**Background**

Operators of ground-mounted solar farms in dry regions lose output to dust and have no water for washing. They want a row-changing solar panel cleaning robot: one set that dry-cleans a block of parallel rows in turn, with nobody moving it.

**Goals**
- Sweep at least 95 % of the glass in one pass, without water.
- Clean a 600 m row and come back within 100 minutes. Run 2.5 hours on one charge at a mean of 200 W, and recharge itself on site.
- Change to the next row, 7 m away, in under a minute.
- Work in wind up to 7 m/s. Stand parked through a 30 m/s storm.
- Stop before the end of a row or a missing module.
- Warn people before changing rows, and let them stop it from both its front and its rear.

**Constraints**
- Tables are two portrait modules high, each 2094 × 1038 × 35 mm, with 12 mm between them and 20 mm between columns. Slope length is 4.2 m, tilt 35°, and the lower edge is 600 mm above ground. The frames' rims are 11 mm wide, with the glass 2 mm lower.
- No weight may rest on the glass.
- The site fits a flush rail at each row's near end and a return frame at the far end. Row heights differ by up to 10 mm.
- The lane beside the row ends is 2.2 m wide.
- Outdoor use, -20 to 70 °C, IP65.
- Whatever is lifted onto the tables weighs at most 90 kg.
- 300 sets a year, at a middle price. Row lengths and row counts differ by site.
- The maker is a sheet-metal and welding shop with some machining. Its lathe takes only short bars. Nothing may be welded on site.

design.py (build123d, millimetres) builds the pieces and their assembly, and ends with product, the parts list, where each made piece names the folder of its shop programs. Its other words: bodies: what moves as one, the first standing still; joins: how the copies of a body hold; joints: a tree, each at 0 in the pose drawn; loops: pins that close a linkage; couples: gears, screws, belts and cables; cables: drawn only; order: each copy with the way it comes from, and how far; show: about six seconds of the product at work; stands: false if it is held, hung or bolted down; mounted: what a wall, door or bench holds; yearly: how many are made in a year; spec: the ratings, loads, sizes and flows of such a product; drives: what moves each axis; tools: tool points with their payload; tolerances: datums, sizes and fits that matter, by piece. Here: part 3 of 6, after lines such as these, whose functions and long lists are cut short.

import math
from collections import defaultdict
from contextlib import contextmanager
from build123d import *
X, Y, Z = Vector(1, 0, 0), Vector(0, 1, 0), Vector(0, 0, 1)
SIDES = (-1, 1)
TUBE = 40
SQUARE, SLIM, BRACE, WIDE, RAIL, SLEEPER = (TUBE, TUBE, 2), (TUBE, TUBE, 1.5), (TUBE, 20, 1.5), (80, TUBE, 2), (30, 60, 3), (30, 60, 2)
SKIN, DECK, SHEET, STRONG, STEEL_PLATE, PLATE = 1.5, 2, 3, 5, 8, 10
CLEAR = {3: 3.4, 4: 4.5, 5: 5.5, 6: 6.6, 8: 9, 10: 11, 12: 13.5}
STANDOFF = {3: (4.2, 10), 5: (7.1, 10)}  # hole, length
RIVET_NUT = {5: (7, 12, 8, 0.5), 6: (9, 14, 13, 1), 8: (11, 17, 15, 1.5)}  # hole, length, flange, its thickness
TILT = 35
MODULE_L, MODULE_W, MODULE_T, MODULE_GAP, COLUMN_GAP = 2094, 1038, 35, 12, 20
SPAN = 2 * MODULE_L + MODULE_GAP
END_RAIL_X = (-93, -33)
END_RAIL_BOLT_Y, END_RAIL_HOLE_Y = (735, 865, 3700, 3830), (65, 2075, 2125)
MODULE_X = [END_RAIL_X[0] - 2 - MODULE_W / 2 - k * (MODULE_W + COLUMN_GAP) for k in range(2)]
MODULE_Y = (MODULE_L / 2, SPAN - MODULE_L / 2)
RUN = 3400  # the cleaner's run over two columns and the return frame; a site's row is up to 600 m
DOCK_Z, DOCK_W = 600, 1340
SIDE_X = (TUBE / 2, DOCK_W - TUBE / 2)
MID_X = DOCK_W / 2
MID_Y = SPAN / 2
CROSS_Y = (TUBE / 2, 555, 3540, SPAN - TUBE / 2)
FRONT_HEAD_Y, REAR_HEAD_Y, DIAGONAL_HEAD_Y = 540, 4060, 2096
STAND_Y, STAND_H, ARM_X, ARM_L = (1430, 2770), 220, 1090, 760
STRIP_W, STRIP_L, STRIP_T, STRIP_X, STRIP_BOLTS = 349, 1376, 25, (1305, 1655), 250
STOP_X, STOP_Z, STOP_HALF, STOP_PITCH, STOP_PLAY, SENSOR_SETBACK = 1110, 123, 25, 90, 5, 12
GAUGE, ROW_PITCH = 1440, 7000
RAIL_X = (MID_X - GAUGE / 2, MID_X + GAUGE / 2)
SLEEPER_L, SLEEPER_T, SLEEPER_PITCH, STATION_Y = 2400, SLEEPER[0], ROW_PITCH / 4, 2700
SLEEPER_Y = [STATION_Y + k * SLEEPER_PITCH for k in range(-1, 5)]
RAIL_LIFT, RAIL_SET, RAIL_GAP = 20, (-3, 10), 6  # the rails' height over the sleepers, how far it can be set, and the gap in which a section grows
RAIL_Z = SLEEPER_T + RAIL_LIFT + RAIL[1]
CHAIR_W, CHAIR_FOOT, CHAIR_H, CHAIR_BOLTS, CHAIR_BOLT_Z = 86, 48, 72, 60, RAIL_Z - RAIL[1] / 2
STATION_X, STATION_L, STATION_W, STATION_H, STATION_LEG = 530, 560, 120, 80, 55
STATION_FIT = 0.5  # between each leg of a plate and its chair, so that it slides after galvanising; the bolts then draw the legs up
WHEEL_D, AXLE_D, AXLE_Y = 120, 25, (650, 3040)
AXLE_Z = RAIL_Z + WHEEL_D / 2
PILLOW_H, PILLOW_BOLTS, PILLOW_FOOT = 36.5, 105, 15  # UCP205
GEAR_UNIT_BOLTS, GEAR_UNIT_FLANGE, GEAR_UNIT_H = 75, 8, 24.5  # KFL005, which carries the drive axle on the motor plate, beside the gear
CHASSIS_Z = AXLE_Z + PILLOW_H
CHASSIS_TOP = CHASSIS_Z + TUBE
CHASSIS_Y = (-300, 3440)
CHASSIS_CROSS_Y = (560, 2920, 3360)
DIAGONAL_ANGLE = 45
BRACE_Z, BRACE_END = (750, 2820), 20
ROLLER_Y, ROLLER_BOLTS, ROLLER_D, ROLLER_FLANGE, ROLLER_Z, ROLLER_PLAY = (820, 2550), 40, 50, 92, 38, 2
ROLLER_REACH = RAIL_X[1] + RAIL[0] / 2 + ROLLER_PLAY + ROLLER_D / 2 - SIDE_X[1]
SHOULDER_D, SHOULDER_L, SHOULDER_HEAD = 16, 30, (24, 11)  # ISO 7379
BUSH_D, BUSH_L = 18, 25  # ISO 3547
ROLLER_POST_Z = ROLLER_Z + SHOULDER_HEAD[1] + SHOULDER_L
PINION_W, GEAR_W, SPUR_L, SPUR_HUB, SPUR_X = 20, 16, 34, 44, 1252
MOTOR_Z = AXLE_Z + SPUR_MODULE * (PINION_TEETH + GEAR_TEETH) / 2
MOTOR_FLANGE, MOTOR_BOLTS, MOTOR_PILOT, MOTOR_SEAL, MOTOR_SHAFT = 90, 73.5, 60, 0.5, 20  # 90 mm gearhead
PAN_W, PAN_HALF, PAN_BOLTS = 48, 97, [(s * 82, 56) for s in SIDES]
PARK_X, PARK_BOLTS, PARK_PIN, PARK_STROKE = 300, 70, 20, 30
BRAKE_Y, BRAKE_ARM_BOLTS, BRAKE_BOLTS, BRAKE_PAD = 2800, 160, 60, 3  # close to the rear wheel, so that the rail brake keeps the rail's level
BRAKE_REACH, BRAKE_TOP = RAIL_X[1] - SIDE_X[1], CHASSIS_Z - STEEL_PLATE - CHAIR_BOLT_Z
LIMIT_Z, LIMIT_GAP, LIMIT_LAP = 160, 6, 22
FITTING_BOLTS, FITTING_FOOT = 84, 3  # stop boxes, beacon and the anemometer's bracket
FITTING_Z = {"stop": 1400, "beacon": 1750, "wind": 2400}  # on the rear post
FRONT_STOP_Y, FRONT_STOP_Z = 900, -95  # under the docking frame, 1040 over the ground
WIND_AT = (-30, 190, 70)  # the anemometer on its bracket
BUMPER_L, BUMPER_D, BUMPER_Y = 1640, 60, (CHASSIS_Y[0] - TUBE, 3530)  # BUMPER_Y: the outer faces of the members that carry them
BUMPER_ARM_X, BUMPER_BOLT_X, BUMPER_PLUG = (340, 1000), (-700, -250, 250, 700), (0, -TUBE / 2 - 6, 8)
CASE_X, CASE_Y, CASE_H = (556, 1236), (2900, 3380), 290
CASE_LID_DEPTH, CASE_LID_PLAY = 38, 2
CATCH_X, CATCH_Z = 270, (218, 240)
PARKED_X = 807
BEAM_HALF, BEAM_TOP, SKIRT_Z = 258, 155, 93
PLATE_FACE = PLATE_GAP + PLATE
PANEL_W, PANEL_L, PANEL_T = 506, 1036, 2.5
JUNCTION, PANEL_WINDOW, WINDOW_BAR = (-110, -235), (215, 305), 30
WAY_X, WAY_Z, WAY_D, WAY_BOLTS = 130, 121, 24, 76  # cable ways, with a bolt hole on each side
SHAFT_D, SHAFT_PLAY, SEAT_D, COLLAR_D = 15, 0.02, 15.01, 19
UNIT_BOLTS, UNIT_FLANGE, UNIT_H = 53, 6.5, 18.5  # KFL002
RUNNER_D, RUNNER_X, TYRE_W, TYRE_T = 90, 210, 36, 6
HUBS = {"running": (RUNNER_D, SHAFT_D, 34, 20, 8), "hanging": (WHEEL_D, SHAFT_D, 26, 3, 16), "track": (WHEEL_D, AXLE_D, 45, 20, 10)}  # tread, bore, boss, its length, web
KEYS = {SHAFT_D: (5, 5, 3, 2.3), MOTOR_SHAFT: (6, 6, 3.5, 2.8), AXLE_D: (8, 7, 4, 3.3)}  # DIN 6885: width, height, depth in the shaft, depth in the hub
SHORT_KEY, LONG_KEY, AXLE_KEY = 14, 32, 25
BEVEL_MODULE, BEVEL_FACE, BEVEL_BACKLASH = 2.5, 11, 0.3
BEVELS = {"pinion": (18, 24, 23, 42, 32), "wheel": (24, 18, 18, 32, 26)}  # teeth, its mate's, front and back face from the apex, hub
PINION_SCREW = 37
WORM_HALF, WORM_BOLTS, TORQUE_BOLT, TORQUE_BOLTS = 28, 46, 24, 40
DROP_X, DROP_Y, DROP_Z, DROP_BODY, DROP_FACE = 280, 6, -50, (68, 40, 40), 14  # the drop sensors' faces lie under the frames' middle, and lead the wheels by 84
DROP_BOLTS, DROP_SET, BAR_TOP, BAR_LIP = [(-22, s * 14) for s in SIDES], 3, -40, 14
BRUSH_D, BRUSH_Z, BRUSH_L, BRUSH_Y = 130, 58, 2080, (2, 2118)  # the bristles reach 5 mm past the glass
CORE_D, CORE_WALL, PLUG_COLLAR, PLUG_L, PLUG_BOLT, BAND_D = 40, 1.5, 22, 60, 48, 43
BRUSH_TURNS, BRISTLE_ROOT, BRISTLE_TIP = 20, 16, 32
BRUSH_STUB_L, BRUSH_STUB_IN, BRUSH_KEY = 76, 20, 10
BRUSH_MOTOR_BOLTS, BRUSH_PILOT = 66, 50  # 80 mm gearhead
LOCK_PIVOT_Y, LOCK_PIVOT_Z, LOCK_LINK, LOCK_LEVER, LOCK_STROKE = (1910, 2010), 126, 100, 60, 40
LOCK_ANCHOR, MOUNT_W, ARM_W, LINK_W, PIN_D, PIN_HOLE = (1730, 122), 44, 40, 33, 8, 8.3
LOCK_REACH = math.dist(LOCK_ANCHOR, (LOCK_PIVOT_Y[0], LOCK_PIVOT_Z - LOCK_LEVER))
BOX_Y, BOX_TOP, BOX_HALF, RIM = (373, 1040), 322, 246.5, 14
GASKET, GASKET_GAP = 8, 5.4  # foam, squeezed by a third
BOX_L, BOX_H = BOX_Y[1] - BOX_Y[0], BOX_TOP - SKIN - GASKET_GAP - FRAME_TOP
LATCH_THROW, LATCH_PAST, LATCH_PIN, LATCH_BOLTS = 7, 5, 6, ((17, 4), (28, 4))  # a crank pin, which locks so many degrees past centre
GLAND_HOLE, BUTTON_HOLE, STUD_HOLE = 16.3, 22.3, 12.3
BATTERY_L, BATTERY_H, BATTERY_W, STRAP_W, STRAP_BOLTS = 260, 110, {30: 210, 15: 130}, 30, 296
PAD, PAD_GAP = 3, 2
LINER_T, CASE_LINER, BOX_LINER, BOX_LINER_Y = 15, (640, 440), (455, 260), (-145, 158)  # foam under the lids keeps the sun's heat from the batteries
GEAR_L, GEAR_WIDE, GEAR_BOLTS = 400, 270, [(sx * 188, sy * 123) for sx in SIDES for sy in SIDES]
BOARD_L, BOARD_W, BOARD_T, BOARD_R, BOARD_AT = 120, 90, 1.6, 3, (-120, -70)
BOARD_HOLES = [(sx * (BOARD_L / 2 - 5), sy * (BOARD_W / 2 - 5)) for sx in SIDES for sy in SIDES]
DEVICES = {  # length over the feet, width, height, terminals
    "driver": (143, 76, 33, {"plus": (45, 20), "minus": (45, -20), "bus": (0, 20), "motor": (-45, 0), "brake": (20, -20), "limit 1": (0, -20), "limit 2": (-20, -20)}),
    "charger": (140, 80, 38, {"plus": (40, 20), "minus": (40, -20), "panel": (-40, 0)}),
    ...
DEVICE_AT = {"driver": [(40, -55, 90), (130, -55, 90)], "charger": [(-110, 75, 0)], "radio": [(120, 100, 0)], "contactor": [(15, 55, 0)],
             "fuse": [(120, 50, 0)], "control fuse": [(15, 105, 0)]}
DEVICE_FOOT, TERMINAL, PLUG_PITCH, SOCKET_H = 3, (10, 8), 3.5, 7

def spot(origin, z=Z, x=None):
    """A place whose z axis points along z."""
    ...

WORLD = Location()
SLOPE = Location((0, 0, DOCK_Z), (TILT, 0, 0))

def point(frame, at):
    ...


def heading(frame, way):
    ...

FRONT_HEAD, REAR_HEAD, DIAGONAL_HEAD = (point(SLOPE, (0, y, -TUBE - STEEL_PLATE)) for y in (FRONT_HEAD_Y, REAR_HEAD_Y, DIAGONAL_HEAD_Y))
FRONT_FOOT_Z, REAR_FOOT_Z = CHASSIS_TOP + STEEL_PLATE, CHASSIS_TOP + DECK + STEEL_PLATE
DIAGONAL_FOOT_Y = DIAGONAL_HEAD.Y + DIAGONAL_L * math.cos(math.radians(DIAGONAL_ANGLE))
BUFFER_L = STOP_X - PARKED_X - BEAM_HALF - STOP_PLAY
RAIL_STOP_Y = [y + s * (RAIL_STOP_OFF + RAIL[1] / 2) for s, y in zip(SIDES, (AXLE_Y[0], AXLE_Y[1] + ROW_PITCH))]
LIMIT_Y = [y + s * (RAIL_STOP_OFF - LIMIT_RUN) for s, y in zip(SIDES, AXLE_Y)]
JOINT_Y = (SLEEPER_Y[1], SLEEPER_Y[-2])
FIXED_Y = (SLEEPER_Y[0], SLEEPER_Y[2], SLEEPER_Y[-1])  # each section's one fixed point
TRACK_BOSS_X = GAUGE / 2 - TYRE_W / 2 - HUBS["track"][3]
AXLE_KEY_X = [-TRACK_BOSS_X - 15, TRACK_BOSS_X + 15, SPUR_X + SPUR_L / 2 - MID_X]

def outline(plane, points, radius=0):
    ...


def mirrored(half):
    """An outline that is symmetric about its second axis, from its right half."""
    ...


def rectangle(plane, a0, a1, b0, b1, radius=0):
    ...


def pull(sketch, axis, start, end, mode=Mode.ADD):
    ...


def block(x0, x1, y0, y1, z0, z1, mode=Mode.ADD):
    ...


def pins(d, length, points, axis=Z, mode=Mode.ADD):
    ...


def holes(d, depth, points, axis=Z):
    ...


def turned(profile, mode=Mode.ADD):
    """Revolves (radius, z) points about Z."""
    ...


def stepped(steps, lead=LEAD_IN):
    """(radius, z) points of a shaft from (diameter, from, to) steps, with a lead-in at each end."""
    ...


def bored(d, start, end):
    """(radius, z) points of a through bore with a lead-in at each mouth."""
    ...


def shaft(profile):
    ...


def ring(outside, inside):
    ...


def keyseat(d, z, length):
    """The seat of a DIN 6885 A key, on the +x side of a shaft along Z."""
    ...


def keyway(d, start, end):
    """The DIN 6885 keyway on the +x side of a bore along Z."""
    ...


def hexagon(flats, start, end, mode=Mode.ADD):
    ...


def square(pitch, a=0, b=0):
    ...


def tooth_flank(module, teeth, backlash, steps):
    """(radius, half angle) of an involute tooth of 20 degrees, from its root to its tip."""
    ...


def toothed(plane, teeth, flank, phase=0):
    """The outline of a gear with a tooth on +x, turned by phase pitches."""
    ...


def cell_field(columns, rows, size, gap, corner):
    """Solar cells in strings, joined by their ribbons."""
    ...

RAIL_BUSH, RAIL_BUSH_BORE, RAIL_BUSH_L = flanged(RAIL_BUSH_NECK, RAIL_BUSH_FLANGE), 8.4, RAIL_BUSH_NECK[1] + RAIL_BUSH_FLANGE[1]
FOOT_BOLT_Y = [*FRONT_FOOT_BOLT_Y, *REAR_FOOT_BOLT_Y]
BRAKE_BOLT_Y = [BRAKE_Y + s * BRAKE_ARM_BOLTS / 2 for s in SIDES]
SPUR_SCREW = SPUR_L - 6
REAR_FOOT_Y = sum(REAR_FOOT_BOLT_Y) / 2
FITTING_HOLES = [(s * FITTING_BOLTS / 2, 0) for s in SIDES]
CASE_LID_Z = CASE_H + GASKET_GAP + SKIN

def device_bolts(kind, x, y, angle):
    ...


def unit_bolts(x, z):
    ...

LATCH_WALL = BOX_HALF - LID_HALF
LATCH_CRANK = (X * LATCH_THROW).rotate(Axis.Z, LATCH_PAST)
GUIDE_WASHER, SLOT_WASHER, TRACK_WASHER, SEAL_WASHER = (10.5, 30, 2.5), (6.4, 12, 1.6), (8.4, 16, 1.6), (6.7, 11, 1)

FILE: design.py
def make_grommet():
    r = WAY_D / 2
    with BuildPart() as grommet:
        ring([(r + 2.5, -2), (r + 2.5, 0), (r, 0), (r, SHEET), (r + 2.5, SHEET), (r + 2.5, SHEET + 2)], [(r - 3, -2), (r - 3, SHEET + 2)])
    return grommet.part


# Bought: bearings, gears and drives

UNIT_SCREW, GEAR_UNIT_SCREW, PILLOW_SCREW = 16, 20, 15.5


def make_flange_housing():
    with BuildPart() as housing:
        with BuildSketch():
            with BuildLine():
                for x, r in ((0, 20), (-UNIT_BOLTS / 2, 7), (UNIT_BOLTS / 2, 7)):
                    CenterArc((x, 0), r, 0, 360)
            make_hull()
        extrude(amount=UNIT_FLANGE)
        pins(40, 13, [(0, 0, 0)])
        shaft_room = [(0, 0), (12.05, 0), (12.05, 4.95), (14.05, 4.95), (14.05, 9.05), (12.05, 9.05), (12.05, 13), (0, 13)]
        turned(shaft_room, Mode.SUBTRACT)
        holes(7, UNIT_FLANGE, unit_bolts(0, 0))
    return housing.part


def make_flange_ring():
    with BuildPart() as inner:
        ring([(12, 2), (12, 5), (14, 5), (14, 9), (12, 9), (12, UNIT_H)], bored(SHAFT_D, 2, UNIT_H))
        holes(4, 12, [(0, 0, UNIT_SCREW)], Y)
    return inner.part


def make_gear_bearing_housing():
    with BuildPart() as housing:
        with BuildSketch():
            with BuildLine():
                for x, r in ((0, 30), (-GEAR_UNIT_BOLTS / 2, 10), (GEAR_UNIT_BOLTS / 2, 10)):
                    CenterArc((x, 0), r, 0, 360)
            make_hull()
        extrude(amount=GEAR_UNIT_FLANGE)
        pins(56, 16, [(0, 0, 0)])
        turned([(0, 0), (17.05, 0), (17.05, 4.95), (21.05, 4.95), (21.05, 11.05), (17.05, 11.05), (17.05, 16), (0, 16)], Mode.SUBTRACT)
        holes(10, GEAR_UNIT_FLANGE, [(s * GEAR_UNIT_BOLTS / 2, 0) for s in SIDES])
    return housing.part


def make_gear_bearing_ring():
    with BuildPart() as inner:
        ring([(17, 2), (17, 5), (21, 5), (21, 11), (17, 11), (17, GEAR_UNIT_H)], bored(AXLE_D, 2, GEAR_UNIT_H))
        holes(6, 17, [(0, 0, GEAR_UNIT_SCREW)], Y)
    return inner.part


def make_pillow_housing():
    """The shaft runs along Z; the foot lies toward +x."""
    with BuildPart() as housing:
        block(PILLOW_H - PILLOW_FOOT, PILLOW_H, -70, 70, -19, 19)
        pull(outline(Plane.XY, [(0, -34), (PILLOW_H - 5, -40), (PILLOW_H - 5, 40), (0, 34)]), Z, -11.5, 11.5)
        pins(69, 23, [(0, 0, -11.5)])
        turned([(0, -11.5), (17.05, -11.5), (17.05, -4.05), (22.05, -4.05), (22.05, 4.05), (17.05, 4.05), (17.05, 11.5), (0, 11.5)], Mode.SUBTRACT)
        holes(13, PILLOW_FOOT, [(PILLOW_H, s * PILLOW_BOLTS / 2, 0) for s in SIDES], -X)
    return housing.part


def make_pillow_ring():
    with BuildPart() as inner:
        ring([(17, -14.3), (17, -4), (22, -4), (22, 4), (17, 4), (17, 19.8)], bored(AXLE_D, -14.3, 19.8))
        holes(6, 17, [(0, 0, PILLOW_SCREW)], -X)
    return inner.part


def bevel_gear(kind, phase):
    """Straight teeth that point at the origin; the hub lies toward +z."""
    teeth, mate, front, back, hub = BEVELS[kind]
    cone = math.atan2(teeth, mate)
    heel = BEVEL_MODULE * math.hypot(teeth, mate) / 2
    toe, cos, sin = heel - BEVEL_FACE, math.cos(cone), math.sin(cone)
    flank = [(r * cos / (heel / cos - r * sin), a / cos) for r, a in tooth_flank(BEVEL_MODULE, teeth / cos, BEVEL_BACKLASH, 4)]

    def on_cone(distance, height):
        return distance * sin + height * cos, distance * cos - height * sin

    rim = on_cone(heel, -2 * BEVEL_MODULE)
    with BuildPart() as gear:
        loft([toothed(Plane.XY.offset(z), teeth, [(r * z, a) for r, a in flank], phase) for z in (front - 6, rim[1] + 1)], ruled=True)
        blank = [(0, front), on_cone(toe, (toe * cos - front) / sin), on_cone(toe, 2 * BEVEL_MODULE), on_cone(heel, 2 * BEVEL_MODULE), rim, (0, rim[1])]
        turned(blank, Mode.INTERSECT)
        shaft([(hub / 2, rim[1]), (hub / 2, back - 1), (10, back - 1), (10, back)])
        holes(SHAFT_D, back, [(0, 0, 0)])
        keyway(SHAFT_D, 0, back)
        if kind == "pinion":
            holes(5, hub, [(0, 0, PINION_SCREW)], Y)
    return gear.part


def make_bevel_pinion():
    return bevel_gear("pinion", 0)


def make_bevel_wheel():
    return bevel_gear("wheel", 0.5)


WORM_Z, WORM_END, WORM_PLUG = -30, 175, (-40, 150, -30)


def make_worm_gearmotor():
    """The output's axis is X; the worm and its motor lie under it, along Y."""
    with BuildPart() as motor:
        pull(rectangle(Plane.YZ, -40, 40, -57, 40, 8), X, -WORM_HALF, WORM_HALF)
        pull(rectangle(Plane.XZ, -40, 40, WORM_Z - 40, WORM_Z + 40, 6), Y, 40, 55)
        pull(rectangle(Plane.XZ, -37, 37, WORM_Z - 37, WORM_Z + 37, 16), Y, 55, WORM_END - 12)
        pins(66, 12, [(0, WORM_END - 12, WORM_Z)], Y)
        pins(16, 6, [WORM_PLUG], X)
        holes(25.1, 2 * WORM_HALF, [(-WORM_HALF, 0, 0)], X)
        holes(44.1, 20.1, [(-10.05, 0, 0)], X)
        holes(6, 12, [(WORM_HALF, y, z) for y, z in square(WORM_BOLTS)], -X)
    return motor.part


def make_worm_output():
    """The worm wheel on its hollow shaft, along Z."""
    with BuildPart() as output:
        ring([(12.5, -31), (12.5, -10), (22, -10), (22, 10), (12.5, 10), (12.5, 31)], bored(SHAFT_D, -31, 31))
        keyway(SHAFT_D, -31, 31)
    return output.part


GEARMOTORS = {"brush": (80, BRUSH_PILOT, SHAFT_D, PLATE_FACE + BRUSH_Y[0] + BRUSH_STUB_IN, 70, 175),
              "shuttle": (MOTOR_FLANGE, MOTOR_PILOT, MOTOR_SHAFT, 51, 86, 255)}  # flange, pilot, shaft, its length, body, length
BRUSH_MOTOR_KEY = PLATE_FACE + BRUSH_Y[0] + BRUSH_KEY
SHUTTLE_MOTOR_KEY = SPUR_X + SPUR_L / 2 - CASE_X[1] + SKIN + MOTOR_SEAL


def planetary_gearmotor(kind, bolts, hole):
    """Its flange face is z = 0, with the shaft toward +z."""
    flange, pilot, d, _, body, length = GEARMOTORS[kind]
    with BuildPart() as motor:
        pull(rectangle(Plane.XY, -flange / 2, flange / 2, -flange / 2, flange / 2, 4), Z, -12, 0)
        shaft([(body / 2 - 6, -length), (body / 2 - 3, -length + 3), (body / 2 - 3, -length + 25), (body / 2, -length + 25), (body / 2, -70),
               (body / 2 - 3, -70), (body / 2 - 3, -62), (body / 2, -62), (body / 2, -12), (pilot / 2, -12), (pilot / 2, 4), (pilot / 2 - 1, 5)])
        pins(16, 6, [(0, 0, -length)], -Z)
        turned([(0, -30.05), (d / 2 + 6.05, -30.05), (d / 2 + 6.05, -19.95), (d / 2 + 0.05, -19.95), (d / 2 + 0.05, 5), (0, 5)], Mode.SUBTRACT)
        holes(hole, 12, square(bolts), -Z)
    return motor.part


def planetary_output(kind, key, key_length):
    _, _, d, length, _, _ = GEARMOTORS[kind]
    with BuildPart() as output:
        shaft(stepped([(d + 12, -30, -20), (d - SHAFT_PLAY, -20, length)]))
        keyseat(d, key, key_length)
    return output.part


def make_brush_gearmotor():
    return planetary_gearmotor("brush", BRUSH_MOTOR_BOLTS, CLEAR[6])


def make_brush_output():
    return planetary_output("brush", BRUSH_MOTOR_KEY, SHORT_KEY)


def make_shuttle_gearmotor():
    return planetary_gearmotor("shuttle", MOTOR_BOLTS, 6)


def make_shuttle_output():
    return planetary_output("shuttle", SHUTTLE_MOTOR_KEY, AXLE_KEY)

def make_motor_gasket():
    with BuildPart() as gasket:
        pull(rectangle(Plane.XY, -MOTOR_FLANGE / 2, MOTOR_FLANGE / 2, -MOTOR_FLANGE / 2, MOTOR_FLANGE / 2, 4), Z, 0, MOTOR_SEAL)
        holes(MOTOR_PILOT + 0.5, MOTOR_SEAL, [(0, 0)])
        holes(CLEAR[6], MOTOR_SEAL, square(MOTOR_BOLTS))
    return gasket.part


def make_brush_strip():
    """One row of bristles in a steel channel, wound as a right-hand spiral, with a band at each cross bolt."""
    lead, core = (BRUSH_L - 2 * PLUG_BOLT) / BRUSH_TURNS, CORE_D / 2
    with BuildPart() as turn:
        section = outline(Plane.XZ, [(core + 0.3, -BRISTLE_ROOT / 2), (BRUSH_D / 2, -BRISTLE_TIP / 2), (BRUSH_D / 2, BRISTLE_TIP / 2), (core + 0.3, BRISTLE_ROOT / 2)])
        sweep(section, Edge.make_helix(lead, lead / 3, core), is_frenet=True)
    with BuildPart() as strip:
        add([Pos(0, 0, PLUG_BOLT + (k - 0.5) * lead / 3) * Rot(0, 0, 120 * (k - 0.5)) * turn.part for k in range(3 * BRUSH_TURNS + 1)], clean=False)
        for z in (PLUG_BOLT, BRUSH_L - PLUG_BOLT):
            with BuildPart(Pos(0, 0, z), mode=Mode.PRIVATE) as band:
                Cylinder(BAND_D / 2, 16)
                Cylinder(core + 0.05, 16, mode=Mode.SUBTRACT)
                Cylinder(CLEAR[6] / 2, BAND_D, rotation=(90, 0, 0), mode=Mode.SUBTRACT)
            add(band.part, clean=False)
    return strip.part


LOCK_TUBE, LOCK_PLUG = 140, (0, 6, -34)


def make_lock_actuator():
    """Along Y from its rear eye, with the motor under the tube."""
    with BuildPart() as actuator:
        pull(rectangle(Plane.YZ, -8, 14, -8, 8, 7), X, -16, 16)
        pull(rectangle(Plane.XZ, -16, 16, -52, 15, 12), Y, 11, 36)
        pins(24, LOCK_TUBE - 36, [(0, 36, 0)], Y)
        pins(30, 75, [(0, 36, -34)], Y)
        pins(10, 5, [LOCK_PLUG], Y)
        holes(PIN_D + 0.1, 32, [(-16, 0, 0)], X)
        holes(16.1, LOCK_TUBE, [(0, 45, 0)], Y)
        holes(20.1, LOCK_STROKE + 10, [(0, 45, 0)], Y)
    return actuator.part


def make_lock_rod():
    with BuildPart() as rod:
        pins(16, LOCK_REACH - 50, [(0, 45, 0)], Y)
        pins(20, 10, [(0, 45, 0)], Y)
        pins(18, 26, [(-13, LOCK_REACH, 0)], X)
        holes(PIN_D + 0.1, 26, [(-13, LOCK_REACH, 0)], X)
    return rod.part


PARK_H, PARK_FLANGE = 130, 10


def make_parking_actuator():
    with BuildPart() as actuator:
        pull(rectangle(Plane.XY, -PARK_BOLTS / 2 - 10, PARK_BOLTS / 2 + 10, -24, 24, 8), Z, 0, PARK_FLANGE)
        shaft([(22, 0), (22, PARK_H - 10), (18, PARK_H - 6), (6, PARK_H - 6), (6, PARK_H)])
        turned([(0, 0), (PARK_PIN / 2 + 0.05, 0), (PARK_PIN / 2 + 0.05, 30), (13.05, 30), (13.05, 40 + PARK_STROKE), (0, 40 + PARK_STROKE)], Mode.SUBTRACT)
        holes(6, PARK_FLANGE, [(s * PARK_BOLTS / 2, 0) for s in SIDES])
    return actuator.part


def make_parking_pin():
    tip = SLEEPER_T + STATION_H - 16 - CHASSIS_TOP
    with BuildPart() as pin:
        shaft([(5, tip), (PARK_PIN / 2, tip + 8), (PARK_PIN / 2, 30), (13, 30), (13, 40)])
    return pin.part


BRAKE_JAW, BRAKE_PLUG = RAIL[1] / 2 + BRAKE_PAD, (-30, 56, 80)


def make_rail_brake():
    """A caliper about the rail's axis, open toward the chairs, with its springs and magnet on top. It floats on pins inside its case."""
    with BuildPart() as brake:
        pull(rectangle(Plane.XY, -42, 48, -50, 50, 8), Z, BRAKE_JAW + 12, BRAKE_TOP)
        pull(outline(Plane.XZ, [(-9, -BRAKE_JAW - 9), (48, -BRAKE_JAW - 9), (48, BRAKE_JAW + 12), (-9, BRAKE_JAW + 12), (-9, BRAKE_JAW), (22, BRAKE_JAW), (22, -BRAKE_JAW), (-9, -BRAKE_JAW)]), Y, -40, 40)
        pins(14, 6, [BRAKE_PLUG], -Y)
        holes(8, 16, [(x, y, BRAKE_TOP) for x, y in square(BRAKE_BOLTS)], -Z)
    return brake.part


def make_rail_brake_pad():
    """Its face is z = 0, with a lead-in at each end for the rails' joints."""
    with BuildPart() as pad:
        pull(outline(Plane.YZ, mirrored([(32, 0), (40, BRAKE_PAD - 1), (40, BRAKE_PAD)])), X, -9, 9)
    return pad.part


# Bought: electrics and fittings

SENSORS = {18: 60, 30: 150}
BUTTON_BACK = 45
BATTERY_POLES = {"plus": (100, 40), "minus": (-100, 40)}
WHIP_H, PUCK_H, STUD_L = 245, 18, 12
STUD_SEAL, SEAL_RECESS = (STUD_HOLE, 22, 1.5), (12, 1.2)  # flat rubber in a recess under each antenna, squeezed by a fifth


def make_sensor(d):
    """Its face is z = 0, its plug the other end."""
    with BuildPart() as sensor:
        shaft([(d / 2, 0), (d / 2, SENSORS[d] - 8), (5, SENSORS[d] - 6), (5, SENSORS[d])])
    return sensor.part


def make_drop_sensor():
    """Stands on z = 0; its face lies in its top, toward +x, and its lead leaves toward -x."""
    length, width, high = DROP_BODY
    with BuildPart() as sensor:
        pull(rectangle(Plane.XY, -length / 2, length / 2, -width / 2, width / 2, 3), Z, 0, high)
        holes(width - 4, 0.3, [(DROP_FACE, 0, high)], -Z)
        pins(9, 6, [(-length / 2, 0, high / 2)], -X)
        holes(4, 8, DROP_BOLTS)
    return sensor.part


def panel_switch():
    shaft([(10.5, -BUTTON_BACK), (10.5, -12), (11, -12), (11, 0), (17, 0), (17, 3)])


def make_stop_button():
    with BuildPart() as button:
        panel_switch()
        shaft([(8, 3), (8, 7), (14, 7), (14, 11), (10, 14)])
    return button.part


def make_contact_edge():
    """Rubber over a chain of contacts, on a rail whose back is z = 0; its lead leaves toward -y."""
    with BuildPart() as edge:
        pull(outline(Plane.YZ, mirrored([(TUBE / 2, 0), (TUBE / 2, BUMPER_D - 20), (10, BUMPER_D)])), X, -BUMPER_L / 2, BUMPER_L / 2)
        pins(9, 6, [(0, -TUBE / 2, BUMPER_PLUG[2])], -Y)
        holes(6, 14, [(x, 0, 0) for x in BUMPER_BOLT_X])
    return edge.part


STOP_BOX_H, FITTING_GLAND = 50, (48, 25)  # a gland's reach from the middle, and its height


def fitting_foot(glands):
    """The foot of a unit that is screwed to a post, and its glands toward these sides."""
    pull(rectangle(Plane.XY, -FITTING_BOLTS / 2 - 8, FITTING_BOLTS / 2 + 8, -15, 15, 6), Z, 0, FITTING_FOOT)
    holes(CLEAR[5], FITTING_FOOT, FITTING_HOLES)
    for s in glands:
        pins(16, FITTING_GLAND[0], [(0, 0, FITTING_GLAND[1])], Y * s)


def make_stop_box():
    with BuildPart() as box:
        pull(rectangle(Plane.XY, -34, 34, -34, 34, 6), Z, FITTING_FOOT, STOP_BOX_H)
        fitting_foot(SIDES)
    return box.part


def make_mushroom_button():
    with BuildPart() as button:
        shaft([(14, 0), (14, 8), (10, 8), (10, 18), (20, 20), (20, 26), (14, 30)])
    return button.part


def make_sounder_beacon():
    with BuildPart() as beacon:
        shaft([(34, FITTING_FOOT), (34, 40), (30, 40), (28, 78), (20, 88)])
        fitting_foot(SIDES[:1])
    return beacon.part


ANEMOMETER_H, CUP_R, CUP_REACH = 110, 20, 60


def make_anemometer():
    with BuildPart() as anemometer:
        shaft([(6, -STUD_L), (6, 0), (20, 0), (20, 45), (12, 60), (12, ANEMOMETER_H), (3, ANEMOMETER_H), (3, ANEMOMETER_H + 15)])
    return anemometer.part


def make_anemometer_cups():
    """The origin lies on the anemometer's shoulder."""
    with BuildPart() as cup:
        Sphere(CUP_R, arc_size3=180, align=None)
        pins(5, CUP_REACH, [(0, 4, 0)], -X)
        Sphere(CUP_R - 1.5, mode=Mode.SUBTRACT)
    with BuildPart() as cups:
        shaft([(12, 0.5), (12, 20), (5, 26)])
        with Locations((0, 0, 12)), PolarLocations(CUP_REACH, 3):
            add(cup.part)
        holes(6.1, 15.1, [(0, 0, 0)])
    return cups.part


def make_isolator():
    with BuildPart() as isolator:
        panel_switch()
        pins(26, 3, [(0, 0, 3)])
        block(-3, 3, -12, 12, 6, 14)
    return isolator.part


def make_battery(amp_hours):
    """Its strap presses on a pad in the groove across its top."""
    half = BATTERY_W[amp_hours] / 2
    with BuildPart() as battery:
        pull(rectangle(Plane.XY, -BATTERY_L / 2, BATTERY_L / 2, -half, half, 8), Z, 0, BATTERY_H + 3)
        block(-BATTERY_L / 2, BATTERY_L / 2, -STRAP_W / 2 - 0.5, STRAP_W / 2 + 0.5, BATTERY_H - PAD_GAP, BATTERY_H + 3, Mode.SUBTRACT)
        pins(20, 4, [(x, y, BATTERY_H + 3) for x, y in BATTERY_POLES.values()])
    return battery.part


def make_battery_pad():
    with BuildPart() as pad:
        block(20 - BATTERY_L / 2, BATTERY_L / 2 - 20, -STRAP_W / 2, STRAP_W / 2, 0, PAD)
    return pad.part


def make_device(kind):
    """A boxed unit on two feet, with its terminals on top."""
    length, width, high, terminals = DEVICES[kind]
    with BuildPart() as device:
        pull(rectangle(Plane.XY, -length / 2, length / 2, -width / 2, width / 2, 3), Z, 0, DEVICE_FOOT)
        pull(rectangle(Plane.XY, 12 - length / 2, length / 2 - 12, -width / 2, width / 2, 3), Z, DEVICE_FOOT, high)
        pins(*TERMINAL, [(x, y, high) for x, y in terminals.values()])
        holes(CLEAR[4], DEVICE_FOOT, device_bolts(kind, 0, 0, 0))
    return device.part


def antenna_stud():
    r, deep = SEAL_RECESS
    return [(6, -STUD_L), (6, deep), (r, deep), (r, 0)]


def make_whip_antenna():
    with BuildPart() as antenna:
        shaft([*antenna_stud(), (17, 0), (17, 16), (12, 28), (6.5, 34), (5, WHIP_H - 3), (3, WHIP_H)])
    return antenna.part


def make_puck_antenna():
    with BuildPart() as antenna:
        shaft([*antenna_stud(), (23, 0), (23, PUCK_H - 5), (18, PUCK_H)])
    return antenna.part


def make_vent_plug():
    with BuildPart() as vent:
        shaft([(6, -10), (6, 0), (8, 0), (8, 6), (7, 7)])
        hexagon(17, 0, 3)
    return vent.part


LATCH_BARREL = -LATCH_WALL - STRONG - 0.5


def cam_latch(boss):
    """A quarter-turn barrel with a crank pin, drawn shut."""
    shaft([(11, -LATCH_BARREL), (11, 0), *boss])
    pins(LATCH_PIN, STRONG, [LATCH_CRANK - Z * LATCH_BARREL], -Z)


def make_lid_latch():
    with BuildPart() as latch:
        cam_latch([(16, 0), (16, 8), (12, 12)])
        with BuildSketch(Plane.XY.offset(10)):
            SlotOverall(84, 26)
        extrude(amount=20)
        fillet(latch.edges().group_by(Axis.Z)[-1], 6)
    return latch.part


def make_slotted_latch():
    with BuildPart() as latch:
        cam_latch([(14, 0), (14, 3), (12, 4.5)])
        block(-8, 8, -1, 1, 1.5, 4.5, Mode.SUBTRACT)
    return latch.part


CATCH_BASE = 3


def make_toggle_catch():
    """On the wall y = 0, toward -y; its claw lies over the lid."""
    low, out = CATCH_Z[0] - 10, CASE_LID_PLAY + SKIN + 0.5
    with BuildPart() as catch:
        block(-20, 20, -CATCH_BASE, 0, low, CATCH_Z[1] + 10)
        for s in SIDES:
            block(s * 9, s * 20, -14, -CATCH_BASE, low, CATCH_Z[1] + 10)
        block(-20, 20, -14, -out, CATCH_Z[1] + 10, CASE_LID_Z + 2)
        block(-20, 20, -out, 10, CASE_LID_Z, CASE_LID_Z + 2)
        holes(CLEAR[4], CATCH_BASE, [(0, 0, z) for z in CATCH_Z], -Y)
    return catch.part


def make_gasket(x, y):
    """Foam strip on the rim of a box that measures x by y; the rim is z = 0."""
    with BuildPart() as gasket:
        with BuildSketch(Plane.XY.offset((GASKET_GAP - GASKET) / 2)):
            RectangleRounded(x - 8, y - 8, 2)
            Rectangle(x - 2 * RIM, y - 2 * RIM, mode=Mode.SUBTRACT)
        extrude(amount=GASKET)
    return gasket.part


def make_tube_plug():
    """Its head lies on the tube's end, z = 0."""
    with BuildPart() as plug:
        for half, radius, start, end in ((TUBE / 2, 2 * SLIM[2], 0, 5), (TUBE / 2 - SLIM[2], SLIM[2], -14, 0)):
            pull(rectangle(Plane.XY, -half, half, -half, half, radius), Z, start, end)
        chamfer(plug.edges().group_by(Axis.Z)[-1], 2)
        pull(rectangle(Plane.XY, -16, 16, -16, 16, 2), Z, -14, 2, Mode.SUBTRACT)
    return plug.part


def make_lid_liner(size, studs=()):
    """Hangs under z = 0."""
    with BuildPart() as liner:
        Box(*size, LINER_T, align=(Align.CENTER, Align.CENTER, Align.MAX))
        if studs:
            holes(36, LINER_T, studs, -Z)
    return liner.part


def make_edge_trim():
    with BuildPart() as trim:
        pull(outline(Plane.XZ, [(-SKIN - 1.2, -2), (1.5, -2), (1.5, 9), (0, 9), (0, 0), (-SKIN, 0), (-SKIN, 2), (-SKIN - 1.2, 2)]), Y, -BOX_L / 2, BOX_L / 2)
    return trim.part


def make_buffer():
    with BuildPart() as buffer:
        shaft([(4, -20), (4, 0), (15, 0), (15, BUFFER_L - 3), (12, BUFFER_L)])
    return buffer.part


CELL_T, JUNCTION_H = 0.4, 14


def make_beam_panel():
    with BuildPart() as panel:
        pull(rectangle(Plane.XY, -PANEL_W / 2, PANEL_W / 2, -PANEL_L / 2, PANEL_L / 2, 5), Z, 0, PANEL_T - CELL_T)
        x, y = JUNCTION
        block(x - 25, x + 25, y - 30, y + 30, -JUNCTION_H, 0)
    return panel.part


def make_beam_cells():
    with BuildPart() as cells:
        pull(cell_field(3, 6, (163, 166), 3, 9), Z, PANEL_T - CELL_T, PANEL_T)
    return cells.part


STRIP_BOLT_AT = [(sx * STRIP_BOLTS / 2, y - MID_Y) for sx in SIDES for y in STAND_Y]
STRIP_JUNCTION = (-110, 560, 6)


def make_shuttle_panel():
    with BuildPart() as panel:
        block(-STRIP_W / 2, STRIP_W / 2, -STRIP_L / 2, STRIP_L / 2, 0, STRIP_T - CELL_T)
        block(8 - STRIP_W / 2, STRIP_W / 2 - 8, 32 - STRIP_L / 2, STRIP_L / 2 - 32, 0, STRIP_T - 5, Mode.SUBTRACT)
        x, y, z = STRIP_JUNCTION
        block(x - 25, x + 25, y - 30, y + 30, z, STRIP_T - 5)
        holes(6, 14, STRIP_BOLT_AT)
    return panel.part


def make_shuttle_cells():
    with BuildPart() as cells:
        pull(cell_field(4, 8, (82, 168), 1.5, 0), Z, STRIP_T - CELL_T, STRIP_T)
    return cells.part


# The site: the end of one table, on which the cleaner works

GLASS_Z, FRAME_LIP = -2, 11
RETURN_X = PARKED_X - BEAM_HALF - RUN


def make_array_table():
    """Four modules on their rack, with the row's end rail and a return frame. The origin is the dock's."""
    far, edge = RETURN_X - TUBE, MODULE_X[-1] - MODULE_W / 2
    purlins, rafters, legs = (420, 1680, 2520, 3780), (-700, -2300), (700, 3500)
    with BuildPart() as slope:
        for x in MODULE_X:
            for y in MODULE_Y:
                x0, x1, y0, y1 = x - MODULE_W / 2, x + MODULE_W / 2, y - MODULE_L / 2, y + MODULE_L / 2
                block(x0, x1, y0, y1, -MODULE_T, 0)
                for low, high in ((GLASS_Z, 0), (-MODULE_T, GLASS_Z - 4)):
                    block(x0 + FRAME_LIP, x1 - FRAME_LIP, y0 + FRAME_LIP, y1 - FRAME_LIP, low, high, Mode.SUBTRACT)
        block(*END_RAIL_X, 0, SPAN, -MODULE_T, 0)
        for y in (0, SPAN - TUBE):
            block(END_RAIL_X[1], -8, y, y + TUBE, -MODULE_T, -8)  # tabs that bridge the gap to the dock
        holes(CLEAR[10], MODULE_T, [(sum(END_RAIL_X) / 2, y, 0) for y in END_RAIL_HOLE_Y], -Z)
        with BuildSketch():
            with Locations(*((sum(END_RAIL_X) / 2, y) for y in END_RAIL_BOLT_Y)):
                RegularPolygon(6.5, 6, major_radius=False)
        extrude(amount=5)
        for y in purlins:
            block(far, END_RAIL_X[1], y - 20, y + 20, -MODULE_T - 40, -MODULE_T)  # rack
            block(sum(MODULE_X) / 2 - COLUMN_GAP / 2, sum(MODULE_X) / 2 + COLUMN_GAP / 2, y - 35, y + 35, -MODULE_T, 0)  # module clamp
        for x in rafters:
            block(x - 20, x + 20, 300, SPAN - 300, -MODULE_T - 100, -MODULE_T - 40)
        for y in (CROSS_Y[0], MID_Y - 10, CROSS_Y[-1]):
            block(far, edge, y - 20, y + 20, -MODULE_T, 0)  # return frame of galvanised steel
        block(far, RETURN_X, 0, SPAN, -MODULE_T, 0)
        block(far, RETURN_X, MID_Y - 20, MID_Y + 20, 0, STOP_Z + 20)
    with BuildPart() as table:
        add(Rot(TILT, 0, 0) * slope.part)
        for x in rafters:
            for y in legs:
                top = point(SLOPE, (x, y, -MODULE_T - 70))
                block(x - 25, x + 25, top.Y - 25, top.Y + 25, -DOCK_Z, top.Z - DOCK_Z)
                block(x - 100, x + 100, top.Y - 100, top.Y + 100, -DOCK_Z, 10 - DOCK_Z)
    return table.part


def make_module_cells():
    with BuildPart() as cells:
        pull(cell_field(6, 24, (164.5, 82), 3.5, 0), Z, GLASS_Z, GLASS_Z + CELL_T)
    return cells.part


# Assembly: every copy with its place, its body and its step

PLACES, BODIES, JOINS, ORDER = defaultdict(list), defaultdict(list), [], []
OPEN_STEPS = [ORDER]
LOCKED = ", thread lock"  # screws that turn with a shaft, or whose grip is too short to keep them tight, come with a patch that locks and seals
PATCHED = {"Cover screw", "Shoulder screw", "Button screw M3x6", "Button screw M4x6", "Button screw M4x8", "Button screw M5x12", "Button screw M6x12", "Cap screw M5x20",
           "Cap screw M6x12", "Cap screw M6x16", "Cap screw M6x20", "Cap screw M8x12", "Cap screw M8x16", "Cap screw M8x20", "Cap screw M12x25", "Countersunk screw M8x25", "Set screw M4x5",
           "Set screw M5x10", "Set screw M6x6", "Set screw M6x10"}


def numbers(vector):
    return [round(v, 6) for v in vector]


def copy_of(piece, body, place):
    piece += LOCKED if piece in PATCHED else ""
    PLACES[piece].append(place)
    BODIES[body].append(name := f"{piece}-{len(PLACES[piece])}")
    return name


def step(names, way, travel):
    OPEN_STEPS[-1].append({"put": names, **({"from": numbers(Vector(way).normalized()), "travel": travel} if OPEN_STEPS[-1] else {})})


def put(piece, body, frame, spots, way=None, travel=100):
    """Fits copies at spots of a frame. They come along way, or else along their own z axes."""
    names, ways = [], defaultdict(list)
    for place in (frame * s for s in spots):
        names.append(copy_of(piece, body, place))
        ways[tuple(numbers(heading(place, Z) if way is None else heading(frame, way)))].append(names[-1])
    for direction, some in ways.items():
        step(some, direction, travel)
    return names


def steer(piece, body, frame, at, *moves):
    """Fits one copy by several straight moves, given from its place outward."""
    name = copy_of(piece, body, frame * at)
    OPEN_STEPS[-1].append({"put": [name], "path": [numbers(heading(frame, move)) for move in moves]})
    return name


def put_unit(parts, frame, way, travel=100):
    """Fits the (piece, body, spot) parts of one bought unit."""
    names = [copy_of(piece, body, frame * at) for piece, body, at in parts]
    step(names, heading(frame, way), travel)
    return names


@contextmanager
def aside(name, frame, way, travel):
    """What is built aside first, and then fitted as one."""
    name = f"{name} {sum(map(len, PLACES.values()))}"
    OPEN_STEPS.append(steps := [])
    yield
    OPEN_STEPS.pop()
    OPEN_STEPS[-1].append({"group": name, "steps": steps})
    step([f"@{name}"], heading(frame, way), travel)


def join(kind, first, others):
    JOINS.extend([first, other, kind] for other in others)


def facing(points, axis):
    return [spot(p, axis) for p in points]


def on_plate(places, y, axis):
    return facing([(x, y, z) for x, z in places], axis)


def both_sides(places, half):
    return [spot((s * half, y, z), X * s) for s in SIDES for y, z in places]


def bolt(screw, nut, body, frame, spots, grip, travel=100):
    put(screw, body, frame, spots, travel=travel)
    put(nut, body, frame, [s * spot((0, 0, -grip), -Z) for s in spots], travel=30)


def key(d, length, body, frame, places):
    """Lays keys into the seats of a shaft along the frame's z."""
    width, height, depth, _ = KEYS[d]
    put(f"Key {width}x{height}x{length}", body, frame, [Pos(d / 2 - depth, 0, z) for z in places], X, 15)


def set_screw(size, length, body, frame, z, d, axis=Y):
    put(f"Set screw M{size}x{length}", body, frame, [spot(Z * z + axis * ((d - SHAFT_PLAY) / 2 + length), axis)], travel=25)


def wheel(kind, body, frame, way):
    """Moulds the tyre onto its hub and slides the wheel onto a shaft; the frame lies on the boss's end."""
    tread, bore, _, length, _ = HUBS[kind]
    with aside("wheel", frame, way, 120):
        hub, = put(f"{kind.capitalize()} hub", body, frame, [WORLD])
        band = copy_of("Small tyre" if tread == RUNNER_D else "Large tyre", body, frame * Pos(0, 0, length))
        OPEN_STEPS[-1].append({"put": [band], "in_place": "poured"})  # injection-moulded round the hub
        join("overmould", band, [hub])
    if kind != "hanging":
        set_screw(6 if kind == "track" else 5, 10, body, frame, length / 2, bore)
    return band


def flange_unit(fixed, moving, frame, wall=0):
    """Screwed into its plate, or bolted through a wall of this thickness with low heads, which the brush's clamps pass as they turn."""
    put_unit([("Flange bearing housing", fixed, WORLD), ("Flange bearing ring", moving, WORLD)], frame, Z, 80)
    if wall:
        heads = facing([(x, y, -wall) for x, y in unit_bolts(0, 0)], -Z)
        put("Washer M6", fixed, frame, heads, travel=40)
        bolt(f"Button screw M6x{wall + 20}", "Nut M6", fixed, frame, [at * Pos(0, 0, SLOT_WASHER[2]) for at in heads], SLOT_WASHER[2] + wall + UNIT_FLANGE, 40)
    else:
        put("Cap screw M6x16", fixed, frame, [Pos(x, y, UNIT_FLANGE) for x, y in unit_bolts(0, 0)])


def lock_flange_unit(moving, frame):
    set_screw(4, 5, moving, frame, UNIT_SCREW, SHAFT_D)


def ball_bearing(moving, frame, seat):
    inner, outer = put_unit([("Bearing inner ring", moving, WORLD), ("Bearing outer ring", "cleaner", WORLD)], frame, Z, 70)
    join("press", outer, [seat])
    return inner


def gland(body, frame, spots):
    put("Cable gland", body, frame, spots, travel=40)
    put("Lock nut M16", body, frame, [s * spot((0, 0, -SKIN), -Z) for s in spots], travel=20)


def sensor(d, body, frame, at, nuts, kind="Inductive"):
    """Its face lies at the spot; the nuts clamp at these two distances from it."""
    put(f"{kind} sensor M{d}", body, frame, [at], travel=200)
    put(f"Sensor nut M{d}", body, frame * at, [spot((0, 0, nuts[0]), -Z), Pos(0, 0, nuts[1])], travel=90)


def antennas(piece, body, frame, spots):
    put("Antenna gasket", body, frame, spots, travel=30)
    bolt(piece, "Lock nut M12", body, frame, spots, SKIN)


def panel_switches(body, frame, spots):
    for piece, at in zip(("Isolator switch", "Stop button"), spots):
        put(piece, body, frame, [at], travel=70)
        put("Lock nut M22", body, frame, [at * spot((0, 0, -SKIN), -Z)], travel=50)


def solar_panel(piece, body, frame):
    panel, cells = put_unit([(piece, body, WORLD), (f"{piece} cells", body, WORLD)], frame, Z)
    join("glue", panel, [cells])  # laminated by its maker
    return panel


def box_inserts(body, box, frame, gear, battery):
    join("press", box, put("Standoff M5x10", body, frame, [Pos(gear[0] + x, gear[1] + y) for x, y in GEAR_BOLTS], -Z, 20))
    join("press", box, put("Clinch nut M5", body, frame, facing([(battery[0] + s * STRAP_BOLTS / 2, battery[1], 0) for s in SIDES], -Z), travel=20))


PLATE_Z = STANDOFF[5][1]
BOARD_Z = PLATE_Z + STANDOFF[3][1]
DEVICE_NAMES = {"driver": "Motor driver", "charger": "Solar charger", "radio": "Radio modem", "contactor": "Contactor", "fuse": "Fuse holder", "control fuse": "Control fuse holder"}


def device_places(gear, drivers):
    return {kind: [Pos(gear[0] + x, gear[1] + y, PLATE_Z + SHEET) * Rot(0, 0, a) for x, y, a in places[:drivers]] for kind, places in DEVICE_AT.items()}


def electrics(body, frame, gear, battery, amp_hours, drivers):
    """The mounting plate with all that it carries, and the battery. The frame lies under the box's floor."""
    board = [(gear[0] + BOARD_AT[0] + x, gear[1] + BOARD_AT[1] + y) for x, y in BOARD_HOLES]
    with aside("mounting plate", frame, Z, 350):
        plate, = put("Mounting plate", body, frame, [Pos(*gear, PLATE_Z)])
        join("press", plate, put("Standoff M3x10", body, frame, [Pos(x, y, PLATE_Z) for x, y in board], -Z, 20))
        devices = device_places(gear, drivers)
        feet = [at * Pos(p) for kind, places in devices.items() for at in places for p in device_bolts(kind, 0, 0, 0)]
        join("press", plate, put("Clinch nut M4", body, frame, [at * spot((0, 0, -SHEET), -Z) for at in feet], travel=20))
        put("Controller board", body, frame, [Pos(gear[0] + BOARD_AT[0], gear[1] + BOARD_AT[1], BOARD_Z)])
        put("Button screw M3x6", body, frame, [Pos(x, y, BOARD_Z + BOARD_T) for x, y in board])
        for kind, places in devices.items():
            put(DEVICE_NAMES[kind], body, frame, places)
        put("Button screw M4x8", body, frame, [at * Pos(0, 0, DEVICE_FOOT) for at in feet])
    put("Button screw M5x12", body, frame, [Pos(gear[0] + x, gear[1] + y, PLATE_Z + SHEET) for x, y in GEAR_BOLTS])
    put(f"Battery {amp_hours} Ah", body, frame, [Pos(*battery, SKIN)], travel=350)
    with aside("battery strap", frame, Z, 350):
        strap, = put("Battery strap", body, frame, [Pos(*battery, SKIN)])
        join("glue", strap, put("Battery pad", body, frame, [Pos(*battery, SKIN + BATTERY_H - PAD)], -Z))
    put("Button screw M5x12", body, frame, [Pos(battery[0] + s * STRAP_BOLTS / 2, battery[1], 2 * SKIN) for s in SIDES])


def chair_spots(x, side, stations):
    return facing([(x, y + t * CHAIR_BOLTS / 2, CHAIR_BOLT_Z) for y in stations for t in SIDES], -X * side)


def chair_bolts(x, side, stations, wall, washer=False):
    """Bolts a wall or a bush to its chairs. Its outer face is x, and the chairs lie toward side; a washer under the head covers a slot in it."""
    seats_at = chair_spots(x - side * wall, side, stations)
    under_head, grip = washer * TRACK_WASHER[2], wall + STEEL_PLATE
    if washer:
        put("Washer M8", "ground", WORLD, seats_at, travel=20)
    put("Cap screw M8x30", "ground", WORLD, [at * Pos(0, 0, under_head) for at in seats_at], travel=70)
    for piece, depth in (("Washer M8", grip), ("Nut M8", grip + TRACK_WASHER[2])):
        put(piece, "ground", WORLD, [at * spot((0, 0, -depth), -Z) for at in seats_at], travel=30)


def lay_track():
    rail_faces = [(x - s * RAIL[0] / 2, -s) for s, x in zip(SIDES, RAIL_X)]
    station_faces, stations = [(STATION_X + s * (STATION_L / 2 + STATION_FIT), s) for s in SIDES], (STATION_Y, STATION_Y + ROW_PITCH)
    sleepers = []
    for y in SLEEPER_Y:
        sleepers += put("Sleeper", "ground", WORLD, [spot((MID_X - SLEEPER_L / 2, y, SLEEPER_T / 2), -Y, X)], Z)
        chairs = [spot((x + side * STEEL_PLATE / 2, y, SLEEPER_T), X, Y) for x, side in rail_faces + station_faces * (y in stations)]
        join("weld", sleepers[-1], put("Rail chair", "ground", WORLD, chairs, Z))  # MIG fillet welds, here and on the shuttle
    for x, (face, side) in zip(RAIL_X, rail_faces):
        def section(y, way):
            return [spot((x, y + way * RAIL_GAP / 2, CHAIR_BOLT_Z), Z * side * way, Y * way)]

        RAILS["rear axle"], = put("Rail", "ground", WORLD, section(JOINT_Y[0], 1), Z)
        for way, y, stop in zip(SIDES[::-1], JOINT_Y[::-1], RAIL_STOP_Y[::-1]):
            with aside("end rail", WORLD, Z, 100):
                RAILS["front axle"], = put("End rail", "ground", WORLD, section(y, way))
                post, = put("Rail stop", "ground", WORLD, [spot((x, stop, RAIL_Z), -Y * way, Z)], Z)
                join("weld", RAILS["front axle"], [post])
                seat = spot((x, stop - way * RAIL[1] / 2, AXLE_Z), -Y * way)
                join("crimp", post, put("Rivet nut M8", "ground", seat, [WORLD], travel=30))
                put("Rubber buffer", "ground", seat, [Pos(0, 0, RIVET_NUT[8][3])], travel=30)
        sliding = [y for y in SLEEPER_Y if y not in FIXED_Y]
        chair_bolts(face, side, FIXED_Y, RAIL[2])
        put("Rail bush", "ground", WORLD, chair_spots(face, side, sliding), travel=50)
        chair_bolts(face, side, sliding, RAIL_BUSH_L)
    put("Station plate", "ground", WORLD, [Pos(STATION_X, y, SLEEPER_T) for y in stations])
    for face, side in station_faces:
        chair_bolts(face, side, stations, STATION_FIT + STRONG, washer=True)
    put_unit([("Array table", "ground", Pos(0, 0, DOCK_Z)), *(("Module cells", "ground", SLOPE * Pos(x, y)) for x in MODULE_X for y in MODULE_Y)], WORLD, -X, 3000)
    return sleepers


def weld_chassis():
    z = CHASSIS_Z + TUBE / 2
    left, = put("Chassis member", "shuttle", WORLD, [spot((SIDE_X[0], CHASSIS_Y[0], z), Z, Y)])
    crosses = put("Chassis cross member", "shuttle", WORLD, [Pos(TUBE, y, z) for y in CHASSIS_CROSS_Y], X)
    crosses += put("Sensor member", "shuttle", WORLD, [Pos(TUBE, STATION_Y, z)], X)
    right, = put("Chassis member", "shuttle", WORLD, [spot((SIDE_X[1], CHASSIS_Y[0], z), Z, Y)], X)
    join("weld", left, crosses)
    join("weld", right, crosses)
    join("weld", put("Motor plate", "shuttle", WORLD, [spot((CASE_X[1], AXLE_Y[1], MOTOR_Z), X, Y)], Z, 200)[0], crosses[1:3])
    join("weld", right, put("Limit lug", "shuttle", WORLD, [spot((DOCK_W, y, LIMIT_Z), X, Y) for y in LIMIT_Y]))
    arms = put("Edge arm", "shuttle", WORLD, [spot((x, CHASSIS_CROSS_Y[2] + TUBE / 2, z), Z, Y) for x in BUMPER_ARM_X], Y)
    front, rear = put("Edge member", "shuttle", WORLD, [at * Pos(-BUMPER_L / 2, 0, -TUBE / 2) for at in BUMPERS])
    join("weld", front, [left, right])
    join("weld", crosses[2], arms)
    join("weld", rear, arms)
    for piece, member, x in zip(("Left deck", "Right deck"), (left, right), SIDE_X):
        join("weld", member, put(piece, "shuttle", WORLD, [Pos(x, AXLE_Y[1], CHASSIS_TOP)], travel=200))


CHASSIS_FLOOR, CHASSIS_ROOF = CHASSIS_Z + SQUARE[2], CHASSIS_TOP - SQUARE[2]


def fit_axle(body, y, driven):
    """The gear's bearing finds its place on the unloaded axle, within the play of its holes, and is screwed down last."""
    frame, gear_unit = spot((MID_X, y, AXLE_Z), X, Z), spot((CASE_X[1], y, AXLE_Z), -X, Y)
    with aside(body, WORLD, -Z, 200):
        put("Drive axle" if driven else "Idle axle", body, frame, [WORLD])
        if driven:
            put_unit([("Gear bearing housing", "shuttle", WORLD), ("Gear bearing ring", body, WORLD)], gear_unit, -Z, 200)
            set_screw(6, 6, body, gear_unit, GEAR_UNIT_SCREW, AXLE_D)
            key(AXLE_D, AXLE_KEY, body, frame, AXLE_KEY_X[2:])
            put("Axle gear", body, frame, [Pos(0, 0, SPUR_X - MID_X)], travel=200)
            set_screw(6, 10, body, frame, SPUR_X - MID_X + SPUR_SCREW, AXLE_D)
        for s, x, z in zip(SIDES, SIDE_X, AXLE_KEY_X):
            unit = frame * spot((0, 0, x - MID_X), Z * s, X)
            put_unit([("Pillow block", "shuttle", WORLD), ("Pillow block ring", body, WORLD)], unit, Z)
            set_screw(6, 6, body, unit, PILLOW_SCREW, AXLE_D, -X)
            key(AXLE_D, AXLE_KEY, body, frame, [z])
            band = wheel("track", body, frame * spot((0, 0, s * TRACK_BOSS_X), Z * s, X), Z)
    bolt("Cap screw M10x30", "Nut M10", "shuttle", WORLD, [Pos(x, y + s * PILLOW_BOLTS / 2, CHASSIS_FLOOR) for x in SIDE_X for s in SIDES], SQUARE[2] + PILLOW_FOOT)
    if driven:
        feet = [Pos(s * GEAR_UNIT_BOLTS / 2, 0, GEAR_UNIT_FLANGE) for s in SIDES]
        put("Washer M8", "shuttle", gear_unit, feet, travel=20)
        put("Cap screw M8x16", "shuttle", gear_unit, [at * Pos(0, 0, TRACK_WASHER[2]) for at in feet])
    return band


def fit_gear_pan():
    frame = Pos(CASE_X[1] + STEEL_PLATE, AXLE_Y[1], AXLE_Z)
    with aside("gear pan", WORLD, -Z, 200):
        left, = put("Gear pan half", "shuttle", frame, [WORLD])
        join("press", left, put("Clinch nut M6", "shuttle", frame, facing([(SKIN, y, z) for y, z in PAN_BOLTS], X), travel=20))
        join("weld", left, put("Gear pan half", "shuttle", frame, [spot((PAN_W, 0, 0), Z, -X)], X))
    put("Cap screw M6x16", "shuttle", frame, facing([(-STEEL_PLATE, y, z) for y, z in PAN_BOLTS], -X))

def fit_guide_rollers():
    for s, x in zip(SIDES, SIDE_X):
        for y in ROLLER_Y:
            body, axis = f"roller {len(ROLLER_AXES) + 1}", Pos(x + s * ROLLER_REACH, y)
            ROLLER_AXES[body] = axis.position + Z * ROLLER_POST_Z
            with aside("guide roller", WORLD, X * s, 200):
                put("Roller arm", "shuttle", WORLD, [spot((x, y, CHASSIS_Z - STEEL_PLATE), Z, X * s)])
                put("Roller post", "shuttle", axis, [Pos(0, 0, ROLLER_POST_Z)], -Z)
                put("Cap screw M12x25", "shuttle", axis, [Pos(0, 0, CHASSIS_Z)])
                with aside("bushed roller", WORLD, -Z, 100):
                    roller, = put("Guide roller", body, axis, [Pos(0, 0, ROLLER_Z + 0.25)])
                    join("press", roller, put("Roller bush", body, axis, [Pos(0, 0, ROLLER_POST_Z - (SHOULDER_L + BUSH_L) / 2)], travel=40))
                put("Shoulder screw", "shuttle", axis, [spot((0, 0, ROLLER_POST_Z), -Z)])
            put("Cap screw M8x12", "shuttle", WORLD, [Pos(x, y + t * ROLLER_BOLTS / 2, CHASSIS_FLOOR) for t in SIDES])


BUMPERS = [spot((MID_X, y, CHASSIS_Z + TUBE / 2), Y * s, -X * s) for s, y in zip(SIDES, BUMPER_Y)]
BRAKE = Pos(RAIL_X[1], BRAKE_Y, CHAIR_BOLT_Z)
LIMIT_SENSORS = [spot((RAIL_X[1] - RAIL[0] / 2 - LIMIT_GAP, y, LIMIT_Z), -X) for y in LIMIT_Y]
FITTINGS = {name: spot((DOCK_W + RIVET_NUT[5][3], REAR_HEAD.Y, z), X, Z) for name, z in FITTING_Z.items()}
FRONT_STOP = SLOPE * spot((DOCK_W - TUBE, FRONT_STOP_Y, FRONT_STOP_Z), X, Z)
ANEMOMETER = Pos(FITTINGS["wind"].position + Vector(WIND_AT))


def fit_safeguards():
    """Rail brake, limit sensors, stop boxes, beacon, anemometer and contact edges."""
    def screw_on(frame, foot):
        put("Button screw M5x12", "shuttle", frame, [Pos(x, y, foot) for x, y in FITTING_HOLES])

    with aside("rail brake", WORLD, X, 200):
        put("Brake arm", "shuttle", BRAKE, [Pos(-BRAKE_REACH, 0, BRAKE_TOP)])
        put_unit([("Rail brake", "shuttle", WORLD), *(("Rail brake pad", "shuttle", spot(Z * s * RAIL[1] / 2, Z * s, X)) for s in SIDES)], BRAKE, -Z)
        put("Cap screw M8x20", "shuttle", BRAKE, [Pos(x, y, BRAKE_TOP + STEEL_PLATE) for x, y in square(BRAKE_BOLTS)])
    put("Cap screw M8x12", "shuttle", WORLD, [Pos(SIDE_X[1], y, CHASSIS_FLOOR) for y in BRAKE_BOLT_Y])
    for at in LIMIT_SENSORS:
        reach = at.position.X - DOCK_W
        sensor(18, "shuttle", WORLD, at, (reach - SHEET, reach), "Limit")
    nuts = [at * Pos(x, y, -RIVET_NUT[5][3]) for at in FITTINGS.values() for x, y in FITTING_HOLES]
    join("crimp", "Rear post-2", put("Rivet nut M5", "shuttle", WORLD, nuts, travel=30))
    for frame in (FITTINGS["stop"], FRONT_STOP):
        put_unit([("Stop box", "shuttle", WORLD), ("Mushroom stop button", "shuttle", Pos(0, 0, STOP_BOX_H))], frame, Z)
        screw_on(frame, FITTING_FOOT)
    put("Sounder beacon", "shuttle", FITTINGS["beacon"], [WORLD])
    screw_on(FITTINGS["beacon"], FITTING_FOOT)
    put("Anemometer bracket", "shuttle", WORLD, [Pos(FITTINGS["wind"].position)], X)
    screw_on(FITTINGS["wind"], STRONG)
    put_unit([("Anemometer", "shuttle", WORLD), ("Anemometer cups", "anemometer", Pos(0, 0, ANEMOMETER_H))], ANEMOMETER, Z, 30)
    put("Lock nut M12", "shuttle", ANEMOMETER, [spot((0, 0, -STRONG), -Z)], travel=30)
    for at in BUMPERS:
        put("Contact edge", "shuttle", at, [WORLD])
        put("Cap screw M6x12", "shuttle", at, facing([(x, 0, -SLIM[2]) for x in BUMPER_BOLT_X], -Z))


def raise_posts():
    lean = Vector(0, -math.cos(math.radians(DIAGONAL_ANGLE)), math.sin(math.radians(DIAGONAL_ANGLE)))
    for x, heights in zip(SIDE_X, (BRACE_Z[::-1], BRACE_Z)):
        def head(piece, y, post):
            join("weld", post, put(piece, "shuttle", SLOPE, [Pos(x, y, -TUBE - STEEL_PLATE)]))

        with aside("front post", WORLD, Z, 100):
            foot, = put("Post plate", "shuttle", WORLD, [Pos(x, FRONT_HEAD.Y, CHASSIS_TOP)])
            post, = put("Front post", "shuttle", WORLD, [spot((x, FRONT_HEAD.Y, FRONT_FOOT_Z), -X, Z)], Z)
            join("weld", foot, [post])
            head("Post plate", FRONT_HEAD_Y, post)
        with aside("rear post", WORLD, Z, 100):
            foot, = put("Rear foot", "shuttle", WORLD, [Pos(x, REAR_FOOT_Y, CHASSIS_TOP + DECK)])
            post, = put("Rear post", "shuttle", WORLD, [spot((x, REAR_HEAD.Y, REAR_FOOT_Z), -X, Z)], Z)
            diagonal, = put("Diagonal", "shuttle", WORLD, [spot((x, DIAGONAL_FOOT_Y, REAR_FOOT_Z), -X, lean)], Z)
            join("weld", foot, [post, diagonal])
            head("Post plate", REAR_HEAD_Y, post)
            head("Diagonal plate", DIAGONAL_HEAD_Y, diagonal)
            join("crimp", post, put("Rivet nut M8", "shuttle", WORLD, [spot((x, REAR_HEAD.Y + s * TUBE / 2, z), Y * s) for s, z in zip(SIDES, heights)], travel=30))
    put("Cap screw M8x12", "shuttle", WORLD, facing([(x, y, CHASSIS_ROOF) for x in SIDE_X for y in FOOT_BOLT_Y], -Z))
    for s, (left, right) in zip(SIDES, (BRACE_Z[::-1], BRACE_Z)):
        ends = [Vector(x, REAR_HEAD.Y + s * ((TUBE + BRACE[1]) / 2 + RIVET_NUT[8][3]), z) for x, z in zip(SIDE_X, (left, right))]
        run = (ends[1] - ends[0]).normalized()
        put("Cross brace", "shuttle", WORLD, [spot(ends[0] - run * BRACE_END, Y * s, run)], Y * s - Z)
        put("Cap screw M8x20", "shuttle", WORLD, facing([p + Y * s * (BRACE[2] - BRACE[1] / 2) for p in ends], Y * s))


SENSOR_REACH = BUFFER_L - SENSOR_SETBACK  # the buffer gives 5 mm under a cleaner at full speed
DOCK_SENSOR = spot((STOP_X - SENSOR_REACH, MID_Y + STOP_PITCH / 2, STOP_Z), X)
